**Servo motor with pinion for a robot joint**

**Who and why**
- An industrial robot maker needs a compact joint motor that drives the reducer in its arm. It must hold the joint when power fails and know its position at power-up.
- 8,000 a year.
- Other arms will need other pinions. That change must leave the rest of the motor alone.

**Performance**
- 200 V class, 550 W: 3.5 N m at 1,500 r/min, 10.5 N m peak, 3,000 r/min top speed.
- Hold 5.6 N m without power; the controller offers 24 V for release.
- 17-bit absolute position, with turns counted on an outside battery.
- 490 N side load at mid-tooth. Bearing life of 20,000 h at 1,500 r/min under that load.

**Fit in the arm**
- Four M8 screws on a 145 mm circle; spigot 100 h7, 4 mm high.
- Pinion: ten teeth, module 1.25, 20 degrees, shift 0.2. The 13 mm of full teeth end 74 mm from the mounting face. Two or three gears stand evenly round it.
- An arm seal runs on a 19 mm diameter, 30 to 42 mm from the face.
- Two cables leave on one side and end in six-way plugs, pitch 6.35 mm for power and 4.14 mm for signals.

**Limits**
- 135 mm behind the face, 90 mm in front of it.
- Flange within 145 mm square; 90 mm from the axis on the cable side, loose cable excepted.
- 5 kg.

**Environment**
- Factory air to 40 °C, oil mist and gear grease. IP65, plugs excepted.

**Maker**
- A motor builder with casting, moulding, machining, pressing, gear cutting, winding and electronics shops, and suppliers for forgings, extrusions, sheet metal, heat treatment, coatings and standard parts.

**Design reasoning**

I start with the loads. 3.5 N m at 1,500 r/min is 3.5 × 157 = 550 W, so torque sizes the motor. The 490 N side load acts at mid-tooth, 67.5 mm in front of the face, and that overhang sizes the shaft and front bearing. The length limit of 135 mm decides the layout.

**Getting everything into the length**

I choose a wide, short stator: 64 mm bore, 110 mm outside, 84 laminations of 0.35 mm, so 29.4 mm of stack. Rated torque asks 3.5 / (2π × 0.032² × 0.0294) = 18.5 kPa of the air gap. A narrower motor with a 50 mm bore needs (64/50)² × 29.4 = 48 mm of stack at the same shear. That is 19 mm more, and the motor would be 141 mm long.

The parts must also nest. The front bearing sits in a hub that reaches inside the front end windings, and the bearing itself overlaps the insulator by 9.2 mm. At the rear, the brake passes through the bore of the winding's connection board and ends 4.7 mm beyond the board's rear face. Stacked end to end, these would bring the motor to 136 mm. Nested, it is 122 mm.

Twelve slots and eight poles let me wind one coil on each tooth, with short end turns. Each coil has 260 turns of 0.45 mm wire, and four coils lie in parallel per phase. I estimate 0.78 N m per ampere, so 4.5 A rated, and 1.125 A in a wire of 0.159 mm² is 7.1 A/mm². At 3,000 r/min the back voltage between lines is 0.78 × 314 / √3 = 141 V, which leaves room below 200 V.

The rotor has two sintered cores, each with eight bonded magnets. One row is turned 7.5 degrees against the other, half of the 15 degree cogging period. At top speed a 6.3 g magnet pulls with about 18 N on some 300 mm² of adhesive, so I need no sleeve.

**A pinion that comes off**

Teeth cut on the motor shaft would be simplest, but each new pinion would then mean a new shaft. A pinion slipped over a shaft fails too: the tooth root is only 9.9 mm across, so a 2.5 mm wall leaves a 5 mm shaft inside it.

I therefore give the pinion a 1:10 taper that seats inside the shaft's end, 16 mm at the mouth, drawn in by an M4 screw through its length. At 4 kN preload and a friction of 0.12 it grips 4,000 × 0.12 × 0.0075 / 0.17 = 21 N m, twice the peak. A hexagon tail clocks it and backs up the grip. The pinion is 16MnCr5, hobbed and case-hardened, with its shank ground for the arm's seal. With two gears, peak torque puts 840 N on each tooth; over 13 mm of face and a form factor near 4 that is about 200 MPa at the root, where case-hardened teeth endure roughly 430 MPa.

The bearings stand 88 mm apart and the load hangs 77 mm beyond the front one. Their loads are 490 × 165 / 88 = 919 N in front and 429 N behind. A 6004 of about 9.4 kN would last 12,000 h. A 6204 of 12.7 kN gives (12.7 / 0.919)³ = 2,640 million turns, or 29,000 h. It is fixed both ways. The rear 6202 floats under a wave washer.

**Holding without power, and keeping dust off the encoder**

Six springs of 65 N clamp a lined disc; a 24 V coil releases it. With two faces at a mean radius of 26.5 mm and a friction of 0.4, the brake holds 2 × 0.4 × 390 × 0.0265 = 8.3 N m. It still holds 5.6 N m at a friction of 0.27.

Behind the rear bearing the brake would be easier to reach, but it would share a room with the encoder's glass disc. I put it between rotor and bearing, in a cup of the rear bracket. The bearing's rubbing seals and sealing washers under the brake's fixing screws keep lining dust out of the encoder. The disc floats on a hexagon milled on the shaft. Ground spacers set the 0.2 mm gap.

The encoder uses a reflective chip at a 1.7 mm gap, with a tolerance of 0.5 mm, so the encoder needs no shim. Two magnetic latches on the board, not drawn here, count turns on the battery.

**Housing, heat and seals**

At 8,000 a year, dies pay. Flange, front cap, frame, bracket and encoder cover are A380 die castings, machined where they locate, seal or take a thread. I estimate about 1 kg of castings; in iron they would add some 1.7 kg and break the mass limit. An extruded frame could carry the fins, but the pocket in its cable pad would have to be milled out.

The stator is shrunk into the frame with 0.1 mm of interference. With 80 K of warming, aluminium outgrows steel by about 0.09 mm over 110 mm, so a radial pin keys the stack. O-rings seal both frame joints, foam gaskets seal the covers, and a fluororubber lip seal faces the reducer.

The small outlet covers and the winding insulators are moulded in PBT-GF30. Laminations, armature and brake plates are stamped. Bearings, seals, magnets, brake coil, code disc, connectors and screws are bought.

**Cables**

The power cable carries three phases, earth and the brake pair. A saddle clamps its jacket. Phase and brake leads end in small plugs that go through a window in the frame before the stator is fitted; the window is lined afterwards. The earth lug sits under the lead cover. The signal cable enters a slanted hood on the encoder cover, where a crimped ferrule takes the pull. Its wires have slack, so the cover comes off before the board is unplugged.

**Building and servicing it**

Rotor, flange, front bearing and cap form one unit; the wound stator, and the brake in its bracket, are two more. The stator drops into the warm frame and the leads are plugged in. Then the bracket goes on, the rotor is guided in, and four M5 × 65 screws clamp bracket, frame and flange. The rear bearing follows. The pinion is seated with the shaft's bare rear end on an anvil, so the force misses the bearings. The encoder and its cover follow, and its electrical zero is stored at final test.

The encoder comes out once its cover is off. A new pinion needs the encoder out too, so that the shaft's end can rest on the anvil, and the old one has no thread to draw it off its self-locking taper. To reach the brake, the rear bearing must come off the shaft, and then the rear bracket off the frame.

**Check against the brief**

- Length behind the face: met, 122 of 135 mm. In front: met, 78 of 90 mm over the tip screw's head.
- Flange: met, 130 mm square within 145. Cable side: met, about 79 of 90 mm over the cable tie.
- Mass: met by estimate, about 4.5 of 5 kg; to be weighed.
- Mounting, pinion, arm seal and plug interfaces: met as given; 9 mm holes take the M8 screws, and the 19 mm shank runs from 28.5 to 44.5 mm.
- Other pinions: met when the motor is built; only the pinion and, for another length, its screw change. A swap on a finished motor stays open: the pinion needs a draw-off thread, and the buyer must say whether the encoder may come out for it.
- Power, rated torque and top speed: sized for, to be tested. Peak torque asks 56 kPa of the gap, so saturation and the magnets need a test.
- Holding torque: met at a friction of 0.27 or more, or 0.29 once the gap has worn to 0.35 mm; the lining is bought with at least 0.4. Release by the hot coil is to be tested.
- Bearing life: met in fatigue, 29,000 h against 20,000 h at the front bearing, the worse one. Its grease life in the hot motor isn't shown and has to be worked out.
- Side load on the shaft: met; 490 × 70 = 34 N m makes 51 MPa at the 19 mm circlip groove, which 42CrMo4 bears even if the notch triples it.
- Position and turn count: provided for, to be tested.
- 40 °C air: I estimate a winding near 100 °C when bolted to the arm, against 155 °C for class F; to be tested.
- IP65, oil mist and gear grease: to be tested.
- 8,000 a year: the processes are chosen for it, but capacity and cost have to be worked out. The sintered rotor cores need a supplier outside the maker's list.

Some weak spots remain. The motor must not drive a single gear: even rated torque makes 3.5 / 0.00625 = 560 N at the teeth, over the side rating. There is no temperature sensor in the winding, so the controller must guard against overload; the buyer has yet to confirm that it does, or a thermistor must be added. The braked shaft keeps about 0.95 degrees of play by my estimate, from the hexagon and the armature's guides. If the buyer can't allow that, both need closer fits.

design.py (build123d, millimetres) builds the pieces and their assembly, and ends with product, the parts list, where each made piece names the folder of its shop programs. Its other words: bodies: what moves as one, the first standing still; joins: how the copies of a body hold; joints: a tree, each at 0 in the pose drawn; after: joints that move first; stops: copies that meet at the end of a range; springs: their two ends; cables: drawn only; order: each copy with the way it comes from, and how far; show: about six seconds of the product at work; part_of: the larger machine; yearly: how many are made in a year; spec: the ratings, loads, sizes and flows of such a product; drives: what moves each axis; tolerances: datums, sizes and fits that matter, by piece. Part 1 of 3:

FILE: design.py
"""Flat AC servo motor for a robot joint: 550 W, 200 V class, with holding brake, absolute encoder and reducer pinion."""

from functools import cache
from math import acos, cos, pi, radians, sin, tan

from build123d import *


# ---------------------------------------------------------------- general
STOCK = 0.5  # machining stock on the die castings
LEAD_IN = 0.5
NOSE_R = 0.4  # inside corners of turned faces
SLIP = 0.02  # off the shaft in a locating fit
OUTER_DRAFT, INNER_DRAFT, MOULD_DRAFT = 2, 3, 1
CAST_R = 0.6  # inside corners of the die castings
GLUE_PLAY = 0.03
CLEAR_D = {3: 3.4, 4: 4.5, 5: 5.5}
PITCH = {3: 0.5, 4: 0.7, 5: 0.8}

# ---------------------------------------------------------------- front flange (z = 0 on the mounting face)
FACE_Z = 122
FLANGE_W, FLANGE_CORNER_D = 130, 158
FLANGE_T, FLANGE_EDGE_T, FLANGE_CORNER_T = 9, 8.6, 9.6
CORNER_PAD_FROM, CORNER_PAD_CLEAR_D = 42.5, 131
MOUNT_PCD, MOUNT_D = 145, 9
SPIGOT_D, SPIGOT_H, RECESS_D = 100, 4, 96.4
RELIEF_W, RELIEF_DEPTH = 2, 0.3
JACK_HOLES = [(46, 60), (-46, -60)]
EDGE_HOLE_Z, EDGE_THREAD_L = -3.5, 5
FACE_SCREW_PCD = 65
EDGE_BREAK, TAP_BREAK = 0.5, 0.3  # chamfers round the face and at the holes
BACK_BREAK = 0.3  # at the rear mouths of the corner holes, small to leave the mounting screws their seat
FLANGE_WEB, FRONT_HUB_D, FRONT_HUB_L, FRONT_SEAT_L, FRONT_SHOULDER_D = 4, 55, 18, 16.5, 40
BOSS_D, FACE_BOSS_L, FACE_THREAD_L, FLANGE_RIB_W, FLANGE_RIB_H = 9, 10.8, 7.6, 2.5, 2.5
REGISTER_D, REGISTER_BORE, REGISTER_H, SEAT_D = 111, 105, 4, 118.6
TIE_BOSS_D, TIE_BOSS_H, TIE_PAD_D, TIE_THREAD_L, CORE_PIN_D = 8.4, 4.5, 12, 9, 3.9
FLANGE_RIM_W, MOUNT_PAD_D, JACK_BOSS_D, EDGE_BOSS_W = 2.6, 16, 7.5, 6

# ---------------------------------------------------------------- front cap, seals and bearings
CAP_D, CAP_T, CAP_BOSS_D, CAP_H = 80, 4.5, 41, 10.5
EJECTOR_D, EJECTOR_PCD, EJECTOR_DEPTH = 7, 55, 0.2
SEAL_D, SEAL_W = 35, 7  # rotary shaft seal DIN 3760, 20 x 35 x 7
SEAL_PRESS, SEAL_LIP_D = 0.2, 19.4  # the seal as sold, before it is fitted
CAP_BORE, CAP_PILOT_BORE = 30, 41
RING_LIP_W, RING_FLOOR, RING_RIM_W, RING_RIM_H = 2.3, 1.2, 1, 3.6
BEAD_D, BEAD_W, BEAD_H = 79.4, 2.6, 0.7
FRONT_BEARING = (20, 47, 14)  # 6204 with two shields (ZZ): bore, outside, width
REAR_BEARING = (15, 35, 11)  # 6202 with two rubbing seals (2RS): it shuts the encoder off from the brake
SHIM_BORE, SHIM_T, END_PLAY = 37, 0.3, 0.05  # the shim is picked for this play from a set of 0.2 to 0.5, in steps of 0.05
CAP_PILOT_L = FRONT_SEAT_L - FRONT_BEARING[2] - SHIM_T - END_PLAY
SEAL_WASHER = (4.9, 8.6, 1)  # bonded seal for M4: bore, outside, thickness
SPRING_WASHER = (4.1, 7.6, 0.9)  # DIN 127 for M4
FRONT_BEARING_Z = FACE_Z - FRONT_SEAT_L

# ---------------------------------------------------------------- frame (z = 0 on its rear face)
FRAME_L, FRAME_D, FRAME_DRAFT = 58, 119, 0.8
FIN_D, FIN_W, FIN_PITCH, FIN_ROOT_R = 126, 5.3, 8.25, 0.8
FIN_PLACES = range(-2, 5)
RIB_W, RIB_REACH, RIB_ANGLE, TIE_PCD = 11.8, 70.3, 60, 129
TIE_SOCKET_D, TIE_SOCKET_L, TIE_CORE_D = 8.8, 5, 7
PAD_X, PAD_Z, PAD_W = 63, 66.5, 23.6
REAR_REGISTER_D, FRAME_WAIST, FRAME_WAIST_D = 108, 9, 106.6  # the waist is where the two cores of the bore meet
O_CORD, O_STRETCH, O_GROOVE_W, O_GROOVE_DEPTH = 1.5, 1, 2, 1.15  # an O-ring clings to each register, in a rebate of the frame
WINDOW_Y, WINDOW_W, WINDOW_H, WINDOW_R, WINDOW_LINING = -1.6, 12, 7, 1.5, 0.4  # the plugs of phases and brake pass through it
PAD_POCKET, PAD_POCKET_R, PAD_GROOVE_W, PAD_LAND, PAD_CORE_DEPTH = (14, -5.6, 10.2), 3, 10, 3.7, 4.5  # width, from and to along the shaft
EARTH_Y, EARTH_ANGLE, LUG_T, LUG_REACH, LUG_H = 4.9, -135, 0.8, 5.8, 5  # the earth screw, in the pad's pocket
FRAME_Z = FACE_Z - FLANGE_T - FRAME_L

# ---------------------------------------------------------------- stator and rotor, all
SLOTS, POLES = 12, 8
STATOR_Z, STATOR_D, STATOR_BORE, SHRINK = 73.5, 110, 64, 0.1
LAMINATIONS, LAMINATION_T = 84, 0.35
TOOTH_W, TOOTH_FROM, TOOTH_TO, SLOT_MOUTH, SLOT_R = 9.5, 33.6, 48, 3, 0.5
PIN_D, PIN_L, PIN_Z, PIN_REACH, PIN_PLAY, PIN_PRESS = 3, 6, 87, 1.5, 0.2, 0.02  # ISO 2338; it keys the stack to the frame, which grows away from it when hot
STACK_L = LAMINATIONS * LAMINATION_T
LINER_T, LINER_OVERHANG, LIP_GAP = 0.25, 2.5, 1.1  # the overhang is the creepage from winding to iron
INSULATOR_D, INSULATOR_BORE, INSULATOR_H, INSULATOR_WALL, CHEEK_W, CHEEK_H = 102.4, 65, 11.8, 1.4, 13, 7
PEG_D, PEG_L, PEG_HOLE_D, PEG_PCD = 2.3, 3, 2.5, 99.4
COIL_BUILD = (3.15, 6.75)  # thickness of the winding at the bore and at the yoke; the end turns stay 2.5 off the board
COIL_LEAD_D, COIL_LEAD_PITCH, COIL_LEAD_OUT = 0.5, 4.6, 0.8
BOARD_T, STAR_BOARD_D, STAR_BOARD_BORE, SOLDER_R, COIL_HOLE_D = 1.6, 102, 77, 44.4, 0.8
TERMINAL_ANGLE, TERMINAL_STEP, TERMINAL_HOLE_D = 255, 6, 1.3
WIRE_NOTCH_W, WIRE_NOTCH_X, WIRE_NOTCH_R = 13, -47, 2
LEAD_SOCKET, LEAD_PITCH, LEAD_PLUG_OUT = (16, 6.4), 3, 7.5  # Micro-Fit 3.0, wire to wire: length and height
LEAD_SOCKET_R, PHASE_SOCKET_ANGLE, BRAKE_SOCKET_ANGLE = 43.5, 225, 68
STAR_BOARD_Z = STATOR_Z - INSULATOR_H - BOARD_T
CORE_D, CORE_L, CORE_BORE, CORE_PRESS = 56, 15, 22, 0.05
CORE_HOLE_D, CORE_HOLE_PCD, CORE_RIB_W, CORE_RIB_H = 7, 39, 1.5, 0.8
MAGNET_T, MAGNET_EDGE_T, MAGNET_ARC, SKEW = 3.4, 1.2, 41, 7.5
CORE_Z = STATOR_Z + STACK_L / 2 - CORE_L

# ---------------------------------------------------------------- rear bracket (z = 0 on the frame) and cover
RIM_D, RIM_T, EAR_W, EAR_REACH = 125, 4, 10.4, 69.5
STEP_D, STEP_R, BRACKET_T = 120, 2, 10
BRACKET_WEB, TROUGH_D, REAR_HUB_D, WAVE_GAP = 3, 103.5, 43, 2
CUP_D, CUP_FLOOR, CUP_RIB_W, CUP_RIB_H = 77.2, 3.2, 2.5, 8  # the cup holds the brake, inside the cover's room
COVER_PILOT_D, COVER_PILOT_H = 77.8, 3
COVER_D, COVER_H, COVER_R, COVER_DRAFT = 83.2, 45, 3, 1.3
LOBE_X, LOBE_ANGLE, LOBE_R = 45, 130, 8
COVER_WALL, COVER_RIM_W, COVER_RIM_T, COVER_LAND = 2.5, 2.5, 4, 1.2
COVER_SCREW_PCD, COVER_EAR_D, COVER_THREAD_L, COVER_CORE_D = 98, 11, 7.2, 2.8
COVER_SCREW_ANGLES = (30, 140, 270)  # the second stands 10 degrees off, so that the cover goes on one way only
HOOD_SEAT_X, HOOD_SEAT_TOP = 44, 33
HOOD_RIB_X, HOOD_RIB_W, HOOD_RIB_H, HOOD_THREAD_L = 37.3, 6, 25.5, 4.5
GASKET_T, GASKET_W, GASKET_ROOM, GASKET_PLAY = 1.5, 2.5, 1, 0.2  # closed-cell nitrile foam, squeezed by a third in a rebate while the screws clamp solid

# ---------------------------------------------------------------- cable outlets (z points away from the motor, y along its shaft)
POWER_CABLE_D, ENCODER_CABLE_D, BUSH_WALL = 7, 4.5, 1
LEAD_PLATE_W, LEAD_PLATE_Y, LEAD_PLATE_T, PLATE_R = 26, (-14.5, 29.5), 2.5, 3
LEAD_BOX_W, LEAD_BOX_TOP_W, LEAD_BOX_Y, LEAD_BOX_SHOULDER, LEAD_BOX_H = 18, 9, (-5.2, 11.5), 8.3, 12.8
LEAD_SCREW_X, LEAD_SCREW_Y, LEAD_THREAD_L, CABLE_H = 8, (-8.7, 17), 5.7, 7.3
COUNTERSINK_D = 6.72  # ISO 10642 M3: the two lower screws lie flush
OUTLET_WALL, BUSH_L, BUSH_SQUEEZE, SADDLE_SQUEEZE = 1.5, 2.5, 0.25, 0.35
SADDLE_W, SADDLE_T, SADDLE_L = 6, 0.6, 23
HOOD_Z, HOOD_PLATE_W, HOOD_PLATE_H, HOOD_PLATE_T, HOOD_SCREW_X = 21.5, 27, 22, 2.5, 9.5
HOOD_W, HOOD_Y, HOOD_TIP, HOOD_SLANT, HOOD_MOUTH = 11, (-6.5, 7.5), (-3, 12.8), 37, 6
HOOD_WINDOW, HOOD_GASKET = (6, 11.5), (13, 17)  # the board's plug passes through the window
FERRULE_D, FERRULE_L, FERRULE_WALL, FERRULE_CRIMP = 7.4, 3, 0.5, 0.2  # crimped on the jacket, its flange takes a pull on the hood's wall
TIE_Z, TIE_ANGLE, TIE_W, TIE_T = 89, 42, 2.5, 0.8
ENCODER_PLUG = (4.14, 13.9, 9.8, 23.7)  # Mini-Universal MATE-N-LOK, six ways: pitch, width, height, length
POWER_PLUG = (6.35, 20.3, 14, 27.4)  # Universal MATE-N-LOK, six ways

# ---------------------------------------------------------------- brake, all
BRAKE_D, BRAKE_PCD, BRAKE_BORE, BRAKE_SCREW_ANGLE, BRAKE_THREAD_L, BRAKE_GAP = 72, 64, 23, 90, 8.2, 0.2  # the hot coil still lifts across a gap worn to 0.35
FIXED_PLATE_T, FIXED_PLATE_BORE = 2.8, 30
ARMATURE_T, ARMATURE_PLAY, FORK_R = 3.8, 0.15, 31.8
DISC_D, DISC_T, LINING_T, LINING_BORE = 57, 2.5, 1, 49
HEX_AF, HEX_PLAY = 19, 0.06  # the disc floats on a hexagon of the shaft
YOKE_Z, YOKE_L, YOKE_PLAY, COIL_GROOVE_D, COIL_GROOVE_DEPTH = 32, 21.5, 0.1, (37, 56), 17
YOKE_SCREW_ANGLES, YOKE_THREAD_L = (30, 150, 280), 8  # the third stands 10 degrees off, so that the brake goes in one way only
LEAD_SLOT_ANGLE, LEAD_SLOT_W, LEAD_SLOT_DEPTH = 30, 5, 4  # open to the pole face: the coil drops in with its leads
SPRINGS, SPRING_D, SPRING_WIRE, SPRING_COILS, SPRING_FREE = 6, 6, 1.1, 6, 14.3  # 65 N each as fitted
SPRING_POCKET_D, SPRING_POCKET_DEPTH = 6.3, 11
SPACER_D, SPACER_SEAT_D, SPACER_SEAT = 6, 6.1, 1.5
SPACER_L = SPACER_SEAT + BRAKE_GAP + ARMATURE_T + DISC_T + 2 * LINING_T  # ground in sets, to suit the lined disc as measured
YOKE_TOP = YOKE_Z + YOKE_L
SPACER_Z, SPRING_Z, ARMATURE_Z = YOKE_TOP - SPACER_SEAT, YOKE_TOP - SPRING_POCKET_DEPTH, YOKE_TOP + BRAKE_GAP
DISC_Z, FIXED_PLATE_Z = ARMATURE_Z + ARMATURE_T + LINING_T, SPACER_Z + SPACER_L
REAR_SHOULDER_Z = YOKE_Z - WAVE_GAP
REAR_BEARING_Z = REAR_SHOULDER_Z - REAR_BEARING[2]

# ---------------------------------------------------------------- encoder, all
ENCODER_Z, ENCODER_BOARD_D = 12.4, 71
POST_PCD, POST_D, POST_THREAD_L = 63, 7, 7.2
POST_ANGLES = (90, 210, 320)  # the third stands 10 degrees off, so that base and board go on one way only
BASE_H, BASE_WALL, BASE_COLLAR_L, BASE_PLAY = 4, 1.6, 2, 0.2
BASE_PIN_D, BASE_PIN_L, BASE_PIN_R, BASE_PAD_D, PIN_HOLE_D = 1.9, 2.4, 24.5, 3.2, 2.1
# A reflective chip with its own light. It reads within 0.5 of its gap and 0.4 of its track, and stores the disc's run-out and the electrical zero at the final test.
RECEIVER, TRACK_R, READ_GAP = (5, 5, 0.9), 10.7, 1.7
CODE_DISC_D, CODE_DISC_BORE, CODE_DISC_T = 26, 12, 1
TURN_MAGNET = (CODE_DISC_BORE, 15, 1.5)  # bore, outside, thickness; two latches on the board count its turns
DISC_HUB_D, DISC_SPIGOT_D, DISC_SPIGOT_L, DISC_SCREW_SEAT = 20, 8, 6, (8.5, 3.3)  # the seat of a pan head: diameter, depth
SOCKET_X, SOCKET, SOCKET_PITCH = -29.5, (4.1, 10.8, 4.3), 1.25  # JST GH, six ways
CODE_DISC_Z = ENCODER_Z + RECEIVER[2] + READ_GAP
DISC_HUB_Z = CODE_DISC_Z - TURN_MAGNET[2]

# ---------------------------------------------------------------- shaft and pinion (levels above the floor)
PINION_Z, PINION_L, SHANK_D, SHANK_L, TOOTH_L = 150, 46, 19, 16.5, 13
MODULE, TEETH, SHIFT, PRESSURE_ANGLE, HOB_D = 1.25, 10, 0.2, 20, 54
TIP_D, ROOT_D = MODULE * (TEETH + 2 + 2 * SHIFT), MODULE * (TEETH - 2.5 + 2 * SHIFT)
SEAL_TRACK_D = 19.9  # 20 h11 for the seal; the front bearing slips over it
# The tip screw draws the pinion's 1:10 taper into the shaft, where it grips with over 20 N m; its hexagon tail clocks it and backs the grip up.
TAPER_D, TAPER, TAPER_L, TAPER_PRESS, TAPER_ROOT_R, SEAM = 16, 0.1, 18.5, 0.01, 0.8, 0.3
TAIL_AF, TAIL_D, TAIL_L, TAIL_PLAY = 11, 12.3, 6.5, 0.1
SOCKET_L, CHIP_GROOVE_D, CHIP_GROOVE_W, TIP_THREAD_L = 28, 13.2, 2, 7.5
COLLAR_D, REAR_SHOULDER_D, HEX_D, HEX_Z, HEX_CONE_L, HEX_TOP = 26, 18, 21.5, 53, 3, 66
BEARING_PRESS, SEAT_OVERRUN, END_BORE_L, END_THREAD_L = 0.01, 3.5, 7, 9
FRONT_CLIP, CLIP_PLAY = (19, 1.2, 24.2), 0.1  # DIN 471: groove, thickness, outside
SHAFT_Z = REAR_BEARING_Z  # the disc hub seats on its end, and keeps the bearing on
FRONT_CLIP_Z = FRONT_BEARING_Z + FRONT_BEARING[2]

UP = (Align.CENTER, Align.CENTER, Align.MIN)
DOWN = (Align.CENTER, Align.CENTER, Align.MAX)


# ================================================================ helpers
def lean(height, angle):
    """How far a drafted wall leans over its height."""
    return height * tan(radians(angle))


def polar(radius, angle):
    return radius * cos(radians(angle)), radius * sin(radians(angle))


def circle_of(diameter, count, first=0):
    """Evenly spaced points on a pitch circle."""
    return [polar(diameter / 2, first + k * 360 / count) for k in range(count)]


def facing_down(z):
    return Plane((0, 0, z), x_dir=(1, 0, 0), z_dir=(0, 0, -1))


def outline(corners, plane=Plane.XZ):
    """A closed sketch through corners; a third number rounds that corner."""
    with BuildSketch(plane) as sketch:
        with BuildLine():
            Polyline([corner[:2] for corner in corners], close=True)
        make_face()
        for corner in corners:
            if len(corner) > 2:
                fillet(sketch.vertices().sort_by_distance((*corner[:2], 0))[0], corner[2])
    return sketch.sketch


def ring(outside, bore, height):
    with BuildPart() as part:
        with BuildSketch():
            Circle(outside / 2)
            Circle(bore / 2, mode=Mode.SUBTRACT)
        extrude(amount=height)
    return part.part


def washer(sizes):
    bore, outside, thickness = sizes
    return ring(outside, bore, thickness)


def hexagon(across_flats, plane=Plane.XY):
    with BuildSketch(plane) as sketch:
        RegularPolygon(across_flats / 2, 6, major_radius=False)
    return sketch.sketch


def countersink(diameter):
    """A 90 degree cone that is this wide at z = 0, and points down."""
    with BuildPart() as cone:
        revolve(outline([(0, 1), (diameter / 2 + 1, 1), (0, -diameter / 2)]), Axis.Z)
    return cone.part


def drill_depth(size, thread_length):
    return thread_length + 1.6 * PITCH[size]


def tapped_hole(size, thread_length, point=140):
    """A blind tapped hole that enters at z = 0 and runs down."""
    core, depth = (size - PITCH[size]) / 2, drill_depth(size, thread_length)
    with BuildPart() as hole:
        revolve(outline([(0, 0), (size / 2, 0), (size / 2, -thread_length), (core, -thread_length), (core, -depth), (0, -depth - lean(core, 90 - point / 2))]), Axis.Z)
    return hole.part


TIE_POINTS = circle_of(TIE_PCD, 4, RIB_ANGLE)
MOUNT_POINTS = circle_of(MOUNT_PCD, 4, 45)
FACE_SCREW_POINTS = circle_of(FACE_SCREW_PCD, 4, 45)
COVER_SCREW_POINTS = [polar(COVER_SCREW_PCD / 2, angle) for angle in COVER_SCREW_ANGLES]
BRAKE_SCREW_POINTS = circle_of(BRAKE_PCD, 3, BRAKE_SCREW_ANGLE)
SPRING_POINTS = circle_of(BRAKE_PCD, SPRINGS)
YOKE_SCREW_POINTS = [polar(BRAKE_PCD / 2, angle) for angle in YOKE_SCREW_ANGLES]
POST_POINTS = [polar(POST_PCD / 2, angle) for angle in POST_ANGLES]
BASE_PIN_POINTS = [polar(BASE_PIN_R, angle) for angle in POST_ANGLES[::2]]
PEG_POINTS = circle_of(PEG_PCD, 2, 90)
LEAD_SCREW_POINTS = [(side * LEAD_SCREW_X, y) for y in LEAD_SCREW_Y for side in (-1, 1)]
HOOD_SCREW_POINTS = [(side * HOOD_SCREW_X, 0) for side in (-1, 1)]
TOOTH_ANGLES, SLOT_ANGLE = [k * 360 / SLOTS for k in range(SLOTS)], 180 / SLOTS


def left_side(x, z):
    """A face on the cable side of the motor, looking out."""
    return Plane((-x, 0, z), x_dir=(0, -1, 0), z_dir=(-1, 0, 0))


# ================================================================ front flange
FLANGE_FRONT = [(SPIGOT_D / 2 - LEAD_IN, SPIGOT_H), (SPIGOT_D / 2, SPIGOT_H - LEAD_IN), (SPIGOT_D / 2, 0), (FLANGE_CORNER_D / 2 + 1, 0)]
FLANGE_RECESS = [(RECESS_D / 2, SPIGOT_H), (RECESS_D / 2, 0, NOSE_R), (FRONT_BEARING[1] / 2 - 1, 0)]
FLANGE_SEAT = [(FRONT_BEARING[1] / 2 + LEAD_IN, 0), (FRONT_BEARING[1] / 2, -LEAD_IN), (FRONT_BEARING[1] / 2, -FRONT_SEAT_L, NOSE_R), (FRONT_SHOULDER_D / 2 - 0.5, -FRONT_SEAT_L)]


def flange_outline(z):
    with BuildSketch(facing_down(z)) as sketch:
        Rectangle(FLANGE_W, FLANGE_W)
        Circle(FLANGE_CORNER_D / 2, mode=Mode.INTERSECT)
    return sketch.sketch


def flange_hollows():
    """The back of the flange is cored out between its rim, the frame's seat and the bosses."""
    with BuildSketch(Plane.XY.offset(-FLANGE_WEB)) as floor:
        Rectangle(FLANGE_W - 2 * FLANGE_RIM_W - 1, FLANGE_W - 2 * FLANGE_RIM_W - 1)
        Circle(FLANGE_CORNER_D / 2 - FLANGE_RIM_W - 0.5, mode=Mode.INTERSECT)
        Circle(SEAT_D / 2 + 0.5, mode=Mode.SUBTRACT)
        with PolarLocations(MOUNT_PCD / 2, 4, 45):
            Circle(MOUNT_PAD_D / 2 + 0.5, mode=Mode.SUBTRACT)
        with PolarLocations(0, 4):
            with Locations(TIE_POINTS[0]):
                Rectangle(TIE_PAD_D + 0.6, 2 * TIE_PAD_D - 2, mode=Mode.SUBTRACT)
        with Locations(JACK_HOLES):
            Circle(JACK_BOSS_D / 2 + 0.5, mode=Mode.SUBTRACT)
        with Locations((0, -FLANGE_W / 2)):
            Rectangle(EDGE_BOSS_W + 1, 4 * EDGE_THREAD_L, mode=Mode.SUBTRACT)
    with BuildPart() as hollows:
        for face in floor.sketch.faces().filter_by(lambda face: face.area > 40):
            extrude(-face.fillet_2d(0.8, face.vertices()), FLANGE_CORNER_T - FLANGE_WEB + 0.1, taper=-INNER_DRAFT - 1)
        fillet(hollows.edges().group_by(Axis.Z)[-1], CAST_R)
    return hollows.part


@cache
def flange_casting():
    seat, register, hub = -FLANGE_T - STOCK, -FLANGE_T - REGISTER_H, -FRONT_HUB_L
    bore, shoulder = FRONT_BEARING[1] / 2 - 0.3, STOCK - FRONT_SEAT_L
    with BuildPart() as casting:
        extrude(flange_outline(STOCK), FLANGE_CORNER_T + STOCK, taper=OUTER_DRAFT)
        # the corners stay thicker, as seats for the mounting screws
        with BuildSketch(facing_down(-FLANGE_EDGE_T)):
            Rectangle(2 * CORNER_PAD_FROM, 2 * FLANGE_W)
            Rectangle(2 * FLANGE_W, 2 * CORNER_PAD_FROM)
            Circle(CORNER_PAD_CLEAR_D / 2)
        extrude(amount=FLANGE_CORNER_T, mode=Mode.SUBTRACT)
        add(flange_hollows(), mode=Mode.SUBTRACT)
        # seat and register for the frame, bosses for the frame screws
        revolve(outline([(0, -FLANGE_WEB), (SEAT_D / 2, -FLANGE_WEB), (SEAT_D / 2, seat), (REGISTER_D / 2 + STOCK + 0.1, seat),
                         (REGISTER_D / 2 + STOCK, register + 1), (REGISTER_D / 2 - LEAD_IN, register), (0, register)]), Axis.Z)
        with Locations([(x, y, -FLANGE_EDGE_T) for x, y in TIE_POINTS]):
            Cylinder(TIE_PAD_D / 2, FLANGE_T + STOCK - FLANGE_EDGE_T, align=DOWN)
        with Locations([(x, y, seat) for x, y in TIE_POINTS]):
            Cone(TIE_BOSS_D / 2 + STOCK - lean(TIE_BOSS_H, OUTER_DRAFT), TIE_BOSS_D / 2 + STOCK, TIE_BOSS_H - STOCK, align=DOWN)
        # pocket behind the web, with the bearing hub, its four bosses and their ribs
        revolve(outline([(0, -FLANGE_WEB), (REGISTER_BORE / 2 - lean(8, INNER_DRAFT + 1), -FLANGE_WEB, 1.5), (REGISTER_BORE / 2, register), (0, register)]), Axis.Z, mode=Mode.SUBTRACT)
        revolve(outline([(0, 0), (FRONT_HUB_D / 2 + 4, 0), (FRONT_HUB_D / 2 + 4, -FLANGE_WEB), (FRONT_HUB_D / 2 + lean(FRONT_HUB_L - FLANGE_WEB, OUTER_DRAFT), -FLANGE_WEB, 1.5), (FRONT_HUB_D / 2, hub), (0, hub)]), Axis.Z)
        for angle in range(45, 360, 90):
            with BuildSketch(facing_down(-FLANGE_WEB)) as lug:
                SlotCenterPoint(polar(FACE_SCREW_PCD / 2 - 4, angle), polar(FACE_SCREW_PCD / 2, angle), BOSS_D + 0.6)
            extrude(lug.sketch, FACE_BOSS_L - FLANGE_WEB, taper=INNER_DRAFT)
            with BuildSketch(facing_down(-FLANGE_WEB)) as rib:
                SlotCenterPoint(polar(43, angle), polar(REGISTER_BORE / 2 + 1, angle), FLANGE_RIB_W + 0.6)
            extrude(rib.sketch, FLANGE_RIB_H, taper=INNER_DRAFT + 1)
        # spigot
        revolve(outline([(RECESS_D / 2 - 2, 0), (RECESS_D / 2 - 2, STOCK), (RECESS_D / 2 - STOCK - 0.3, STOCK, CAST_R), (RECESS_D / 2 - STOCK, SPIGOT_H + STOCK),
                         (SPIGOT_D / 2 + STOCK, SPIGOT_H + STOCK), (SPIGOT_D / 2 + STOCK + 0.3, STOCK, CAST_R), (SPIGOT_D / 2 + 2, STOCK), (SPIGOT_D / 2 + 2, 0)]), Axis.Z)
        # cored holes
        with Locations([(x, y, -FLANGE_T - TIE_BOSS_H) for x, y in TIE_POINTS]):
            Cone(CORE_PIN_D / 2, CORE_PIN_D / 2 - lean(TIE_THREAD_L, INNER_DRAFT + 1), TIE_THREAD_L, align=UP, mode=Mode.SUBTRACT)
        revolve(outline([(0, STOCK), (bore, STOCK), (bore - lean(FRONT_SEAT_L, INNER_DRAFT), shoulder, 0.8), (FRONT_SHOULDER_D / 2 + 0.3, shoulder), (FRONT_SHOULDER_D / 2, hub), (0, hub)]),
                Axis.Z, mode=Mode.SUBTRACT)
        with Locations([(x, y, -FLANGE_CORNER_T) for x, y in MOUNT_POINTS]):
            Cone(MOUNT_D / 2 - 0.3, MOUNT_D / 2 - 0.85, FLANGE_CORNER_T + STOCK, align=UP, mode=Mode.SUBTRACT)
    return casting.part


def make_front_flange():
    top = SPIGOT_H + 2
    with BuildPart() as flange:
        add(flange_casting())
        # turned in one chucking: mounting face, spigot h7, the recess for the cap and the bearing seat H7 with its shoulder
        revolve(outline([(0, top), (0, 0), *FLANGE_RECESS[::-1], *FLANGE_FRONT, (FLANGE_FRONT[-1][0], top)]), Axis.Z, mode=Mode.SUBTRACT)
        revolve(outline([(0, 0), *FLANGE_SEAT, (0, -FRONT_SEAT_L)]), Axis.Z, mode=Mode.SUBTRACT)
        chamfer(flange.faces().filter_by(Plane.XY).filter_by(lambda face: abs(face.center().Z) < 0.01).sort_by(SortBy.AREA)[-1].outer_wire().edges(), EDGE_BREAK)
        with BuildSketch():
            Circle(SPIGOT_D / 2 + RELIEF_W)
            Circle(SPIGOT_D / 2, mode=Mode.SUBTRACT)
        extrude(amount=-RELIEF_DEPTH, mode=Mode.SUBTRACT)
        # milled: frame seat, register and screw bosses
        with BuildSketch(Plane.XY.offset(-FLANGE_T)):
            Circle(SEAT_D / 2 + 0.2)
            with Locations(TIE_POINTS):
                Circle(TIE_PAD_D / 2 + 0.2)
                Circle(TIE_BOSS_D / 2, mode=Mode.SUBTRACT)
            Circle((REGISTER_D - SLIP) / 2, mode=Mode.SUBTRACT)
        extrude(amount=-FLANGE_T, mode=Mode.SUBTRACT)
        with Locations(MOUNT_POINTS):
            CounterSinkHole(MOUNT_D / 2, MOUNT_D / 2 + EDGE_BREAK, counter_sink_angle=90)
        with Locations(JACK_HOLES):
            CounterSinkHole(4 / 2, 4 / 2 + TAP_BREAK, counter_sink_angle=90)
        for points, diameter in ((MOUNT_POINTS, MOUNT_D), (JACK_HOLES, 4)):
            with Locations([Location((x, y, -FLANGE_CORNER_T), (180, 0, 0)) for x, y in points]):
                add(countersink(diameter + 2 * BACK_BREAK), mode=Mode.SUBTRACT)
        with Locations(FACE_SCREW_POINTS):
            add(tapped_hole(4, FACE_THREAD_L), mode=Mode.SUBTRACT)
        with Locations([Location((x, y, -FLANGE_T - TIE_BOSS_H), (180, 0, 0)) for x, y in TIE_POINTS]):
            add(tapped_hole(5, TIE_THREAD_L), mode=Mode.SUBTRACT)
        with Locations(Location((0, -FLANGE_W / 2, EDGE_HOLE_Z), (90, 0, 0))):
            add(tapped_hole(3, EDGE_THREAD_L, 118), mode=Mode.SUBTRACT)
            add(countersink(3 + 4 * TAP_BREAK), mode=Mode.SUBTRACT)
    return flange.part


# ================================================================ front cap (z = 0 on the flange)
CAP_PILOT_R = (FRONT_BEARING[1] - SLIP) / 2
CAP_BACK = [(CAP_PILOT_R - LEAD_IN, -CAP_PILOT_L), (CAP_PILOT_R, -CAP_PILOT_L + LEAD_IN), (CAP_PILOT_R, 0, NOSE_R), (CAP_D / 2 + 1, 0)]
CAP_BOSS_EDGE = [(CAP_BOSS_D / 2 - EDGE_BREAK, CAP_H), (CAP_BOSS_D / 2 + EDGE_BREAK, CAP_H - 2 * EDGE_BREAK)]
CAP_SEAL_SEAT = [(SEAL_D / 2 + LEAD_IN, CAP_H), (SEAL_D / 2, CAP_H - 1), (SEAL_D / 2, CAP_H - SEAL_W, NOSE_R), (CAP_BORE / 2 - 1, CAP_H - SEAL_W)]


@cache
def cap_casting():
    top, pilot, ledge = CAP_H + STOCK, -CAP_PILOT_L - STOCK, CAP_H - SEAL_W + STOCK
    with BuildPart() as casting:
        revolve(outline([(CAP_BORE / 2, -STOCK), (CAP_PILOT_BORE / 2 - 0.35, -STOCK, 0.8), (CAP_PILOT_BORE / 2, pilot), (CAP_PILOT_R + STOCK, pilot), (CAP_PILOT_R + STOCK + 0.2, -STOCK, 0.8),
                         (CAP_D / 2, -STOCK), (CAP_D / 2 - lean(CAP_T, INNER_DRAFT), CAP_T, 0.5), (CAP_BOSS_D / 2 + lean(6, INNER_DRAFT), CAP_T, 1), (CAP_BOSS_D / 2, top),
                         (SEAL_D / 2 - 0.3, top), (SEAL_D / 2 - 0.8, ledge, 0.8), (CAP_BORE / 2 + 0.4, ledge)]), Axis.Z)
        with Locations([(x, y, CAP_T) for x, y in circle_of(EJECTOR_PCD, 4)]):
            Cylinder(EJECTOR_D / 2, EJECTOR_DEPTH, align=DOWN, mode=Mode.SUBTRACT)
        with Locations([(x, y, -STOCK) for x, y in FACE_SCREW_POINTS]):
            Cone(CLEAR_D[4] / 2 + 0.3, CLEAR_D[4] / 2 - 0.05, CAP_T + STOCK, align=UP, mode=Mode.SUBTRACT)
    return casting.part


def make_front_cap():
    with BuildPart() as cap:
        add(cap_casting())
        revolve(outline([(0, -CAP_H), (0, -CAP_PILOT_L), *CAP_BACK, (CAP_BACK[-1][0], -CAP_H)]), Axis.Z, mode=Mode.SUBTRACT)
        revolve(outline([(CAP_BOSS_EDGE[1][0], CAP_H + 2), *CAP_BOSS_EDGE[::-1], *CAP_SEAL_SEAT, (CAP_SEAL_SEAT[-1][0], CAP_H + 2)]), Axis.Z, mode=Mode.SUBTRACT)
    return cap.part


def make_face_ring():
    inner, outer = CAP_D / 2 + 0.05, RECESS_D / 2 - 0.05
    with BuildPart() as face_ring:
        revolve(outline([(inner, 0), (outer - LEAD_IN, 0), (outer, LEAD_IN), (outer, RING_RIM_H), (outer - RING_RIM_W, RING_RIM_H), (outer - RING_RIM_W - 0.3, RING_FLOOR, 0.6),
                         (inner + RING_LIP_W + 0.2, RING_FLOOR, 0.6), (inner + RING_LIP_W, CAP_T, 0.6), (inner, CAP_T)]), Axis.Z)
    return face_ring.part


def make_sealant_bead():
    with BuildPart() as bead:
        with BuildSketch(Plane.XZ):
            with BuildLine():
                arc = ThreePointArc(((BEAD_D - BEAD_W) / 2, 0), (BEAD_D / 2, BEAD_H), ((BEAD_D + BEAD_W) / 2, 0))
                Line(arc @ 1, arc @ 0)
            make_face()
        revolve(axis=Axis.Z)
    return bead.part


# ================================================================ frame
STATOR_SEAT, PAD_LEVEL = STATOR_Z - FRAME_Z, PAD_Z - FRAME_Z


def o_rebate(register, end, inward):
    """Half section from an end face of the frame, through the O-ring's rebate, to the register."""
    r, floor = register / 2, end + inward * O_GROOVE_DEPTH
    return [(r + O_GROOVE_W, end), (r + O_GROOVE_W, floor, 0.2), (r + 0.3, floor), (r, floor + inward * 0.3)]


# both registers and the stator's seat are bored in one pass
FRAME_BORE = [*o_rebate(REGISTER_D, FRAME_L, -1), (REGISTER_D / 2, STATOR_SEAT + STACK_L + 2), (STATOR_D / 2, STATOR_SEAT + STACK_L + 0.5), (STATOR_D / 2, STATOR_SEAT, 0.2),
              (REAR_REGISTER_D / 2, STATOR_SEAT), (REAR_REGISTER_D / 2, O_GROOVE_DEPTH / 2)]
FRAME_REAR_REBATE = o_rebate(REAR_REGISTER_D, 0, 1)


def frame_section(z):
    """The frame at a level: wall, four fields of parallel fins, bolt ribs and the pad for the lead cover. All shrinks toward the rear by the draft."""
    inset = lean(FRAME_L + STOCK - z, FRAME_DRAFT)
    wall = FRAME_D / 2 - inset
    with BuildSketch(Plane.XY.offset(z)) as sketch:
        with PolarLocations(0, 4):
            with Locations([(k * FIN_PITCH, -FIN_D / 2) for k in FIN_PLACES]):
                Rectangle(FIN_W - 2 * inset, FIN_D / 2)
        Circle(FIN_D / 2 - inset, mode=Mode.INTERSECT)
        Circle(wall)
        with PolarLocations(RIB_REACH - inset, 4, RIB_ANGLE):
            Rectangle(2 * RIB_W, RIB_W - 2 * inset, align=(Align.MAX, Align.CENTER))
        with Locations((-PAD_X - STOCK - lean(z, FRAME_DRAFT), 0)):
            Rectangle(PAD_W, PAD_W - 2 * inset, align=(Align.MIN, Align.CENTER))
        fillet([v for v in sketch.vertices() if abs(Vector(v).length - wall) < 0.01], FIN_ROOT_R)
    return sketch.sketch


@cache
def frame_casting():
    top, waist = FRAME_L + STOCK, FRAME_WAIST_D / 2
    with BuildPart() as casting:
        loft([frame_section(-STOCK), frame_section(top)], ruled=True)
        revolve(outline([(0, -STOCK), (waist + lean(FRAME_WAIST, INNER_DRAFT), -STOCK), (waist, FRAME_WAIST), (waist + lean(top - FRAME_WAIST, 1.8), top), (0, top)]), Axis.Z, mode=Mode.SUBTRACT)
        with Locations(TIE_POINTS):
            add(tie_core(), mode=Mode.SUBTRACT)
        add(pad_cores(), mode=Mode.SUBTRACT)
    return casting.part


def pad_cores(reach=PAD_CORE_DEPTH + 2):
    """The hollows of the pad: a pocket for the leads and the earth screw, and a groove toward each end."""
    width, low, high = PAD_POCKET
    narrower = 2 * lean(PAD_CORE_DEPTH, INNER_DRAFT + 2)
    with BuildPart() as cores:
        with BuildSketch(left_side(PAD_X - PAD_CORE_DEPTH, PAD_LEVEL)):
            for across, start, end in ((width, low, high), (PAD_GROOVE_W, -PAD_LEVEL - 4, low - PAD_LAND), (PAD_GROOVE_W, high + PAD_LAND, FRAME_L - PAD_LEVEL + 4)):
                with Locations((0, (start + end) / 2)):
                    RectangleRounded(across - narrower, end - start - narrower, PAD_POCKET_R - narrower / 2)
        extrude(amount=reach, taper=-INNER_DRAFT - 2)
        fillet(cores.edges().group_by(Axis.X)[-1], 0.8)
    return cores.part


def tie_core():
    """The cored way of a frame screw, with the socket for the flange's boss."""
    socket = FRAME_L - TIE_SOCKET_L
    with BuildPart() as core:
        revolve(outline([(0, -STOCK), (TIE_CORE_D / 2, -STOCK), (CLEAR_D[5] / 2, socket / 2), (TIE_CORE_D / 2, socket), (TIE_SOCKET_D / 2 - 0.1, socket),
                         (TIE_SOCKET_D / 2 + 0.2, FRAME_L + STOCK), (0, FRAME_L + STOCK)]), Axis.Z)
    return core.part


def pocket_outline(grow, plane=Plane.XY):
    """The pad's pocket, grown all round."""
    width, low, high = PAD_POCKET
    with BuildSketch(plane) as sketch:
        with Locations((0, (low + high) / 2)):
            RectangleRounded(width + 2 * grow, high - low + 2 * grow, PAD_POCKET_R + grow)
    return sketch.sketch


def make_frame():
    pad = left_side(PAD_X, PAD_LEVEL)
    with BuildPart() as frame:
        add(frame_casting())
        split(bisect_by=Plane.XY, keep=Keep.TOP)
        split(bisect_by=Plane.XY.offset(FRAME_L), keep=Keep.BOTTOM)
        for section in (FRAME_BORE, FRAME_REAR_REBATE):
            revolve(outline([(0, section[0][1]), *section, (0, section[-1][1])]), Axis.Z, mode=Mode.SUBTRACT)
        with BuildSketch(pad):
            Rectangle(PAD_W + 2, 4 * FRAME_L)
        extrude(amount=3, mode=Mode.SUBTRACT)
        extrude(pocket_outline(GASKET_W + GASKET_PLAY, pad), -GASKET_ROOM, mode=Mode.SUBTRACT)
        with BuildSketch(pad):
            with Locations((0, WINDOW_Y)):
                RectangleRounded(WINDOW_W, WINDOW_H, WINDOW_R)
            with Locations((0, EARTH_Y)):
                Circle(4 / 2)
            with Locations((0, PIN_Z - PAD_Z)):
                Circle((PIN_D - PIN_PRESS) / 2)
        extrude(amount=-12, mode=Mode.SUBTRACT)
        with Locations([pad.location * Pos(x, y) for x, y in LEAD_SCREW_POINTS]):
            add(tapped_hole(3, LEAD_THREAD_L, 180), mode=Mode.SUBTRACT)
    return frame.part


# ================================================================ rear bracket
BRACKET_PILOT_R, REAR_SEAT_R = (REAR_REGISTER_D - SLIP) / 2, REAR_BEARING[1] / 2
TROUGH_Z, YOKE_SEAT, HUB_END = BRACKET_WEB - BRACKET_T, YOKE_Z - FRAME_Z, ENCODER_Z + BASE_H - FRAME_Z
CUP_BOTTOM = YOKE_SEAT - CUP_FLOOR
BRACKET_FRONT = [(BRACKET_PILOT_R - LEAD_IN, REGISTER_H), (BRACKET_PILOT_R, REGISTER_H - LEAD_IN), (BRACKET_PILOT_R, 0, NOSE_R), (EAR_REACH + 2, 0)]
# register, brake seat and bearing seat are turned in one chucking; the bearing seat also centres the encoder
BRACKET_BORE = [(BRAKE_D / 2 + LEAD_IN, TROUGH_Z), (BRAKE_D / 2, TROUGH_Z - LEAD_IN), (BRAKE_D / 2, YOKE_SEAT, NOSE_R), (REAR_SEAT_R, YOKE_SEAT), (REAR_SEAT_R, HUB_END - 1.5)]
BRACKET_LEAD_IN = [(REAR_SEAT_R + LEAD_IN, HUB_END), (REAR_SEAT_R - 0.3, HUB_END + LEAD_IN + 0.3)]
BRACKET_BACK = [(COVER_PILOT_D / 2, -BRACKET_T - COVER_PILOT_H), (COVER_PILOT_D / 2, -BRACKET_T, NOSE_R), (STEP_D / 2 + 0.1, -BRACKET_T)]


def boss(diameter, height):
    """A boss with draft and a rounded foot; the diameter is that of its top."""
    r = diameter / 2 + lean(height, OUTER_DRAFT)
    with BuildPart() as part:
        revolve(outline([(0, -1), (r + 0.8, -1), (r + 0.8, 0), (r, 0, CAST_R), (diameter / 2, height), (0, height)]), Axis.Z)
    return part.part


@cache
def bracket_casting():
    back, pilot, seat, end = -BRACKET_T - STOCK, -BRACKET_T - COVER_PILOT_H, YOKE_SEAT + STOCK, HUB_END - STOCK
    cup, bore = BRAKE_D / 2 - 0.3, REAR_SEAT_R - 0.3
    with BuildPart() as casting:
        revolve(outline([(bore - lean(seat - end, INNER_DRAFT), end), (REAR_HUB_D / 2, end), (REAR_HUB_D / 2 + lean(CUP_BOTTOM - end, OUTER_DRAFT), CUP_BOTTOM, 1.5),
                         (CUP_D / 2 - lean(pilot - CUP_BOTTOM, OUTER_DRAFT), CUP_BOTTOM, 1), (CUP_D / 2, pilot), (COVER_PILOT_D / 2 + 0.35, pilot + 1), (COVER_PILOT_D / 2 + STOCK, back, 0.8),
                         (STEP_D / 2 - lean(6.5, OUTER_DRAFT), back, STEP_R), (STEP_D / 2, -RIM_T, CAST_R), (RIM_D / 2 - lean(RIM_T, INNER_DRAFT), -RIM_T, 0.8), (RIM_D / 2, STOCK),
                         (BRACKET_PILOT_R + STOCK + 0.1, STOCK, 0.8), (BRACKET_PILOT_R + 0.4, REGISTER_H), (TROUGH_D / 2, REGISTER_H), (TROUGH_D / 2 - 0.6, TROUGH_Z, 1.5),
                         (cup, TROUGH_Z), (cup - lean(TROUGH_Z - seat, INNER_DRAFT), seat, 0.8), (bore, seat)]), Axis.Z)
        for angle in range(RIB_ANGLE, 360 + RIB_ANGLE, 90):
            with BuildSketch(facing_down(STOCK)) as ear:
                with Locations(Rot(Z=-angle) * Pos(EAR_REACH, 0)):
                    RectangleRounded(EAR_REACH - STEP_D / 2 + 3, EAR_W, 1, align=(Align.MAX, Align.CENTER))
            extrude(ear.sketch, RIM_T + STOCK, taper=INNER_DRAFT)
        # bosses for the cover screws; posts for the encoder, tied to the hub by ribs
        with Locations([(x, y, TROUGH_Z) for x, y in COVER_SCREW_POINTS]):
            add(boss(BOSS_D - 0.5, STOCK - TROUGH_Z))
        with Locations([(x, y, back) for x, y in COVER_SCREW_POINTS]):
            Cone(COVER_CORE_D / 2, COVER_CORE_D / 2 - lean(COVER_THREAD_L, INNER_DRAFT), COVER_THREAD_L, align=UP, mode=Mode.SUBTRACT)
        with Locations([Location((x, y, CUP_BOTTOM), (180, 0, 0)) for x, y in POST_POINTS]):
            add(boss(POST_D, CUP_BOTTOM - end))
        for angle in POST_ANGLES:
            with BuildSketch(facing_down(CUP_BOTTOM)) as rib:
                with Locations(Rot(Z=-angle) * Pos(REAR_HUB_D / 2 - 1, 0)):
                    Rectangle((POST_PCD - REAR_HUB_D) / 2, CUP_RIB_W + 0.6, align=(Align.MIN, Align.CENTER))
            extrude(rib.sketch, CUP_RIB_H, taper=INNER_DRAFT)
    return casting.part


def make_rear_bracket():
    top, pilot = REGISTER_H + 1, BRACKET_BACK[0][1] - 1
    with BuildPart() as bracket:
        add(bracket_casting())
        split(bisect_by=Plane.XY.offset(HUB_END), keep=Keep.TOP)
        revolve(outline([(BRACKET_FRONT[0][0], top), *BRACKET_FRONT, (BRACKET_FRONT[-1][0], top)]), Axis.Z, mode=Mode.SUBTRACT)
        revolve(outline([(BRACKET_BACK[0][0], pilot), *BRACKET_BACK, (BRACKET_BACK[-1][0], pilot)]), Axis.Z, mode=Mode.SUBTRACT)
        for section in (BRACKET_BORE, BRACKET_LEAD_IN):
            revolve(outline([(0, section[0][1]), *section, (0, section[-1][1])]), Axis.Z, mode=Mode.SUBTRACT)
        with Locations(TIE_POINTS):
            Hole(CLEAR_D[5] / 2)
        with Locations(YOKE_SCREW_POINTS):
            Hole(CLEAR_D[4] / 2)
        with Locations([Location((x, y, -BRACKET_T), (180, 0, 0)) for x, y in COVER_SCREW_POINTS]):
            add(tapped_hole(4, COVER_THREAD_L), mode=Mode.SUBTRACT)
        with Locations([Location((x, y, HUB_END), (180, 0, 0)) for x, y in POST_POINTS]):
            add(tapped_hole(3, POST_THREAD_L), mode=Mode.SUBTRACT)
    return bracket.part


# ================================================================ encoder cover (z = 0 on its floor)
def cover_outline(grow, plane):
    """The cover's round outline with the flat lobe on the cable side, grown or shrunk all round."""
    radius, flat = COVER_D / 2 + grow, LOBE_X + grow
    touch_x, touch_y = polar(radius, LOBE_ANGLE)
    corner_y = (radius + flat * cos(radians(LOBE_ANGLE))) / sin(radians(LOBE_ANGLE))
    with BuildSketch(plane) as sketch:
        with BuildLine():
            ThreePointArc((touch_x, -touch_y), (radius, 0), (touch_x, touch_y))
            FilletPolyline((touch_x, touch_y), (-flat, corner_y), (-flat, -corner_y), (touch_x, -touch_y), radius=LOBE_R + grow)
        make_face()
    return sketch.sketch


def cover_ears(plane):
    with BuildSketch(plane) as sketch:
        with Locations([Rot(Z=angle * plane.z_dir.Z) * Pos((COVER_SCREW_PCD - COVER_EAR_D) / 2, 0) for angle in COVER_SCREW_ANGLES]):
            SlotCenterToCenter(COVER_EAR_D, COVER_EAR_D)
    return sketch.sketch


def cover_room(wall):
    top = COVER_H + STOCK
    with BuildPart() as room:
        extrude(cover_outline(-wall, facing_down(top)), top - wall, taper=COVER_DRAFT + 0.2)
        fillet(room.edges().group_by(Axis.Z)[0], 1.5)
    return room.part


@cache
def cover_casting():
    top = COVER_H + STOCK
    with BuildPart() as casting:
        extrude(cover_outline(0, facing_down(top)), top, taper=COVER_DRAFT)
        fillet(casting.edges().group_by(Axis.Z)[0], COVER_R)
        for sketch in (cover_outline(COVER_RIM_W, facing_down(top)), cover_ears(facing_down(top))):
            extrude(sketch, COVER_RIM_T + STOCK, taper=INNER_DRAFT)
        ledge = casting.faces().filter_by(Plane.XY).sort_by(Axis.Z)[1]
        fillet(ledge.inner_wires()[0].edges(), CAST_R)
        add(cover_room(COVER_WALL), mode=Mode.SUBTRACT)
        for y, _ in HOOD_SCREW_POINTS:  # ribs that take the hood's screws
            for z in (COVER_WALL - 0.5, HOOD_RIB_H):
                grow = lean(HOOD_RIB_H - z, OUTER_DRAFT)
                with BuildSketch(Plane.XY.offset(z)):
                    with Locations((1.6 - LOBE_X + grow / 2, y)):
                        RectangleRounded(LOBE_X - 1.6 - HOOD_RIB_X + grow / 2, HOOD_RIB_W + 2 * grow, 1, align=(Align.MIN, Align.CENTER))
            loft(ruled=True)
        with Locations([(x, y, COVER_H - COVER_RIM_T) for x, y in COVER_SCREW_POINTS]):
            Cone(CLEAR_D[4] / 2 + 0.3, CLEAR_D[4] / 2, COVER_RIM_T + STOCK, align=UP, mode=Mode.SUBTRACT)
    return casting.part


def hood_window(plane=Plane.XY):
    with BuildSketch(plane) as sketch:
        with Locations((0, sum(HOOD_Y) / 2)):
            SlotOverall(HOOD_WINDOW[1], HOOD_WINDOW[0], rotation=90)
    return sketch.sketch

def make_encoder_cover():
    seat = left_side(HOOD_SEAT_X, HOOD_Z)
    with BuildPart() as cover:
        add(cover_casting())
        split(bisect_by=Plane.XY.offset(COVER_H), keep=Keep.BOTTOM)
        extrude(cover_outline(COVER_RIM_W - COVER_LAND, facing_down(COVER_H)), GASKET_ROOM, mode=Mode.SUBTRACT)
        with BuildSketch(seat):
            with Locations((0, HOOD_SEAT_TOP - HOOD_Z)):
                Rectangle(COVER_D, HOOD_SEAT_TOP, align=(Align.CENTER, Align.MAX))
        extrude(amount=3, mode=Mode.SUBTRACT)
        extrude(hood_window(seat), -10, mode=Mode.SUBTRACT)
        with Locations([seat.location * Pos(x, y) for x, y in HOOD_SCREW_POINTS]):
            add(tapped_hole(3, HOOD_THREAD_L, 180), mode=Mode.SUBTRACT)
    return cover.part


def make_cover_gasket():
    with BuildPart() as gasket:
        extrude(cover_outline(COVER_RIM_W - COVER_LAND - GASKET_PLAY, Plane.XY), GASKET_T)
        extrude(cover_outline(GASKET_PLAY - COVER_WALL, Plane.XY), GASKET_T, mode=Mode.SUBTRACT)
    return gasket.part


# ================================================================ cable outlets
def lead_box(wall, end_wall, foot):
    """The faceted box of the lead cover, or the room inside it."""
    with BuildPart() as box:
        for z, width in ((foot, LEAD_BOX_W), (LEAD_BOX_SHOULDER - wall / 2, LEAD_BOX_W - 0.5), (LEAD_BOX_H - wall, LEAD_BOX_TOP_W + wall)):
            low, high = LEAD_BOX_Y[0] + wall + lean(z, OUTER_DRAFT), LEAD_BOX_Y[1] - end_wall - lean(z, OUTER_DRAFT)
            with BuildSketch(Plane.XY.offset(z)):
                with Locations((0, (low + high) / 2)):
                    Rectangle(width - 2 * wall, high - low)
        loft(ruled=True)
    return box.part


LEAD_MOUTH = Plane((0, LEAD_BOX_Y[1], CABLE_H), x_dir=(1, 0, 0), z_dir=(0, 1, 0))


def make_lead_cover():
    with BuildPart() as cover:
        with BuildSketch():
            with Locations((0, sum(LEAD_PLATE_Y) / 2)):
                RectangleRounded(LEAD_PLATE_W, LEAD_PLATE_Y[1] - LEAD_PLATE_Y[0], PLATE_R)
        extrude(amount=LEAD_PLATE_T)
        with Locations([(x, y, LEAD_PLATE_T) for x, y in LEAD_SCREW_POINTS[:2]]):
            CounterSinkHole(CLEAR_D[3] / 2, COUNTERSINK_D / 2, counter_sink_angle=90)
        with Locations(LEAD_SCREW_POINTS[2:]):
            Hole(CLEAR_D[3] / 2)
        add(lead_box(0, 0, LEAD_PLATE_T))
        add(lead_box(OUTLET_WALL, BUSH_L, 0), mode=Mode.SUBTRACT)
        with BuildSketch(LEAD_MOUTH):
            Circle(POWER_CABLE_D / 2 + BUSH_WALL)
        extrude(amount=-BUSH_L - 0.5, mode=Mode.SUBTRACT)
    return cover.part


def make_lead_gasket():
    with BuildPart() as gasket:
        extrude(pocket_outline(GASKET_W), GASKET_T)
        extrude(pocket_outline(0), GASKET_T, mode=Mode.SUBTRACT)
    return gasket.part


def hood_gasket_outline(grow=0.0):
    with BuildSketch() as sketch:
        with Locations((0, sum(HOOD_Y) / 2)):
            RectangleRounded(HOOD_GASKET[0] + 2 * grow, HOOD_GASKET[1] + 2 * grow, PLATE_R + grow)
    return sketch.sketch


def hood_rebate():
    with BuildPart() as rebate:
        extrude(hood_gasket_outline(GASKET_PLAY), GASKET_ROOM, taper=INNER_DRAFT)
    return rebate.part


HOOD_FACE = Plane((0, *HOOD_TIP), x_dir=(1, 0, 0), z_dir=(0, sin(radians(HOOD_SLANT)), cos(radians(HOOD_SLANT))))
HOOD_CABLE = Plane(HOOD_FACE.from_local_coords((0, HOOD_MOUTH, 0)), x_dir=HOOD_FACE.x_dir, z_dir=HOOD_FACE.z_dir)


def hood_block(wall):
    """The hood's slanted block, or the room inside it."""
    chin = Vector(0, HOOD_TIP[0] - HOOD_Y[0], HOOD_TIP[1] - HOOD_PLATE_T)
    with BuildPart() as block:
        with BuildSketch():
            with Locations((0, sum(HOOD_Y) / 2)):
                Rectangle(HOOD_W - 2 * wall, HOOD_Y[1] - HOOD_Y[0] - 2 * wall)
        extrude(amount=HOOD_TIP[1] + 1, taper=MOULD_DRAFT)
        split(bisect_by=HOOD_FACE.offset(-wall), keep=Keep.BOTTOM)
        split(bisect_by=Plane((0, *HOOD_TIP), x_dir=(1, 0, 0), z_dir=(0, -chin.Z, chin.Y)).offset(-wall), keep=Keep.BOTTOM)
    return block.part


def hood_moulding():
    with BuildPart() as moulding:
        with BuildSketch():
            RectangleRounded(HOOD_PLATE_W, HOOD_PLATE_H, PLATE_R)
            with Locations(HOOD_SCREW_POINTS):
                Circle(CLEAR_D[3] / 2, mode=Mode.SUBTRACT)
        extrude(amount=HOOD_PLATE_T)
        add(hood_block(0))
        add(hood_block(OUTLET_WALL), mode=Mode.SUBTRACT)
        add(hood_rebate(), mode=Mode.SUBTRACT)
    return moulding.part


def make_encoder_hood():
    with BuildPart() as hood:
        add(hood_moulding())
        with BuildSketch(HOOD_CABLE):
            Circle(ENCODER_CABLE_D / 2 + BUSH_WALL)
        extrude(amount=-OUTLET_WALL, mode=Mode.SUBTRACT)
    return hood.part


def make_hood_gasket():
    with BuildPart() as gasket:
        extrude(hood_gasket_outline(), GASKET_T)
        extrude(hood_window(), GASKET_T, mode=Mode.SUBTRACT)
    return gasket.part


# ================================================================ stator
def slot_corners(inset=0.0, mouth=SLOT_MOUTH / 2):
    """One slot about +x, between two parallel teeth; inset leaves room for the liner."""
    half = 180 / SLOTS
    near, far, side = TOOTH_FROM + inset, TOOTH_TO - inset, TOOTH_W / 2 + inset
    flank = [(u * cos(radians(half)) + side * sin(radians(half)), u * sin(radians(half)) - side * cos(radians(half))) for u in (near, far)]
    upper = [(STATOR_BORE / 2 - 2, mouth), ((near - mouth * sin(radians(half))) / cos(radians(half)), mouth), *flank]
    return [*upper, (far / cos(radians(half)), 0), *[(x, -y) for x, y in upper[::-1]]]


SLOT_OUTLINE = [(*corner, SLOT_R) if k in (2, 3, 5, 6) else corner for k, corner in enumerate(slot_corners())]
NOTCH_X, NOTCH_Y = PIN_REACH + 0.3 - STATOR_D / 2, (PIN_D + PIN_PLAY) / 2  # behind a tooth: it lines up the stack and takes the pin
NOTCH_OUTLINE = [(NOTCH_X, -NOTCH_Y, SLOT_R), (NOTCH_X, NOTCH_Y, SLOT_R), (NOTCH_X - PIN_D, NOTCH_Y), (NOTCH_X - PIN_D, -NOTCH_Y)]


def make_lamination():
    with BuildPart() as lamination:
        with BuildSketch():
            Circle((STATOR_D + SHRINK) / 2)
            Circle(STATOR_BORE / 2, mode=Mode.SUBTRACT)
            with PolarLocations(0, SLOTS, SLOT_ANGLE):
                add(outline(SLOT_OUTLINE, Plane.XY), mode=Mode.SUBTRACT)
            add(outline(NOTCH_OUTLINE, Plane.XY), mode=Mode.SUBTRACT)
            with Locations(PEG_POINTS):
                Circle(PEG_HOLE_D / 2, mode=Mode.SUBTRACT)
        extrude(amount=LAMINATION_T)
    return lamination.part


def make_slot_liner():
    """One strip of aramid paper, in the slot about +x; its ends are folded back between the two coils, and part the phases."""
    lip = LIP_GAP / 2
    wall = [(*corner, SLOT_R) if k in (1, 2, 4, 5) else corner for k, corner in enumerate(slot_corners(0, lip)[1:-1])]
    with BuildPart() as liner:
        with BuildSketch():
            add(outline(wall, Plane.XY))
            add(outline(slot_corners(LINER_T, lip + LINER_T)[1:-1], Plane.XY), mode=Mode.SUBTRACT)
            with Locations((TOOTH_TO, 0)):
                Rectangle(TOOTH_TO - wall[0][0], LIP_GAP + 2 * LINER_T, align=(Align.MAX, Align.CENTER))
                Rectangle(TOOTH_TO, LIP_GAP, align=(Align.MAX, Align.CENTER), mode=Mode.SUBTRACT)
        extrude(amount=STACK_L + 2 * LINER_OVERHANG)
    return liner.part


def make_insulator():
    """An end insulator: z = 0 lies on the stack. Its plate backs the ends of the slot liners, and two pegs place it."""
    plate, outer = LINER_OVERHANG, INSULATOR_D / 2
    draft = lean(INSULATOR_H - plate, MOULD_DRAFT)
    with BuildPart() as cheek:
        with BuildSketch(Plane.XY.offset(plate)):
            with Locations((TOOTH_FROM + LINER_T, 0)):
                Rectangle(INSULATOR_WALL - 0.1, CHEEK_W, align=(Align.MAX, Align.CENTER))
        extrude(amount=CHEEK_H - plate, taper=MOULD_DRAFT)
    with BuildPart() as insulator:
        revolve(outline([(INSULATOR_BORE / 2, 0), (outer, 0), (outer, plate), (outer - draft, INSULATOR_H), (outer - INSULATOR_WALL + draft, INSULATOR_H),
                         (outer - INSULATOR_WALL, plate), (INSULATOR_BORE / 2, plate)]), Axis.Z)
        with BuildSketch():
            with PolarLocations(0, SLOTS, SLOT_ANGLE):
                add(outline(SLOT_OUTLINE, Plane.XY))
        extrude(amount=plate, mode=Mode.SUBTRACT)
        with PolarLocations(0, SLOTS):
            add(cheek.part)
        with Locations(PEG_POINTS):
            Cone(PEG_D / 2 - lean(PEG_L, INNER_DRAFT), PEG_D / 2, PEG_L, align=DOWN)
    return insulator.part
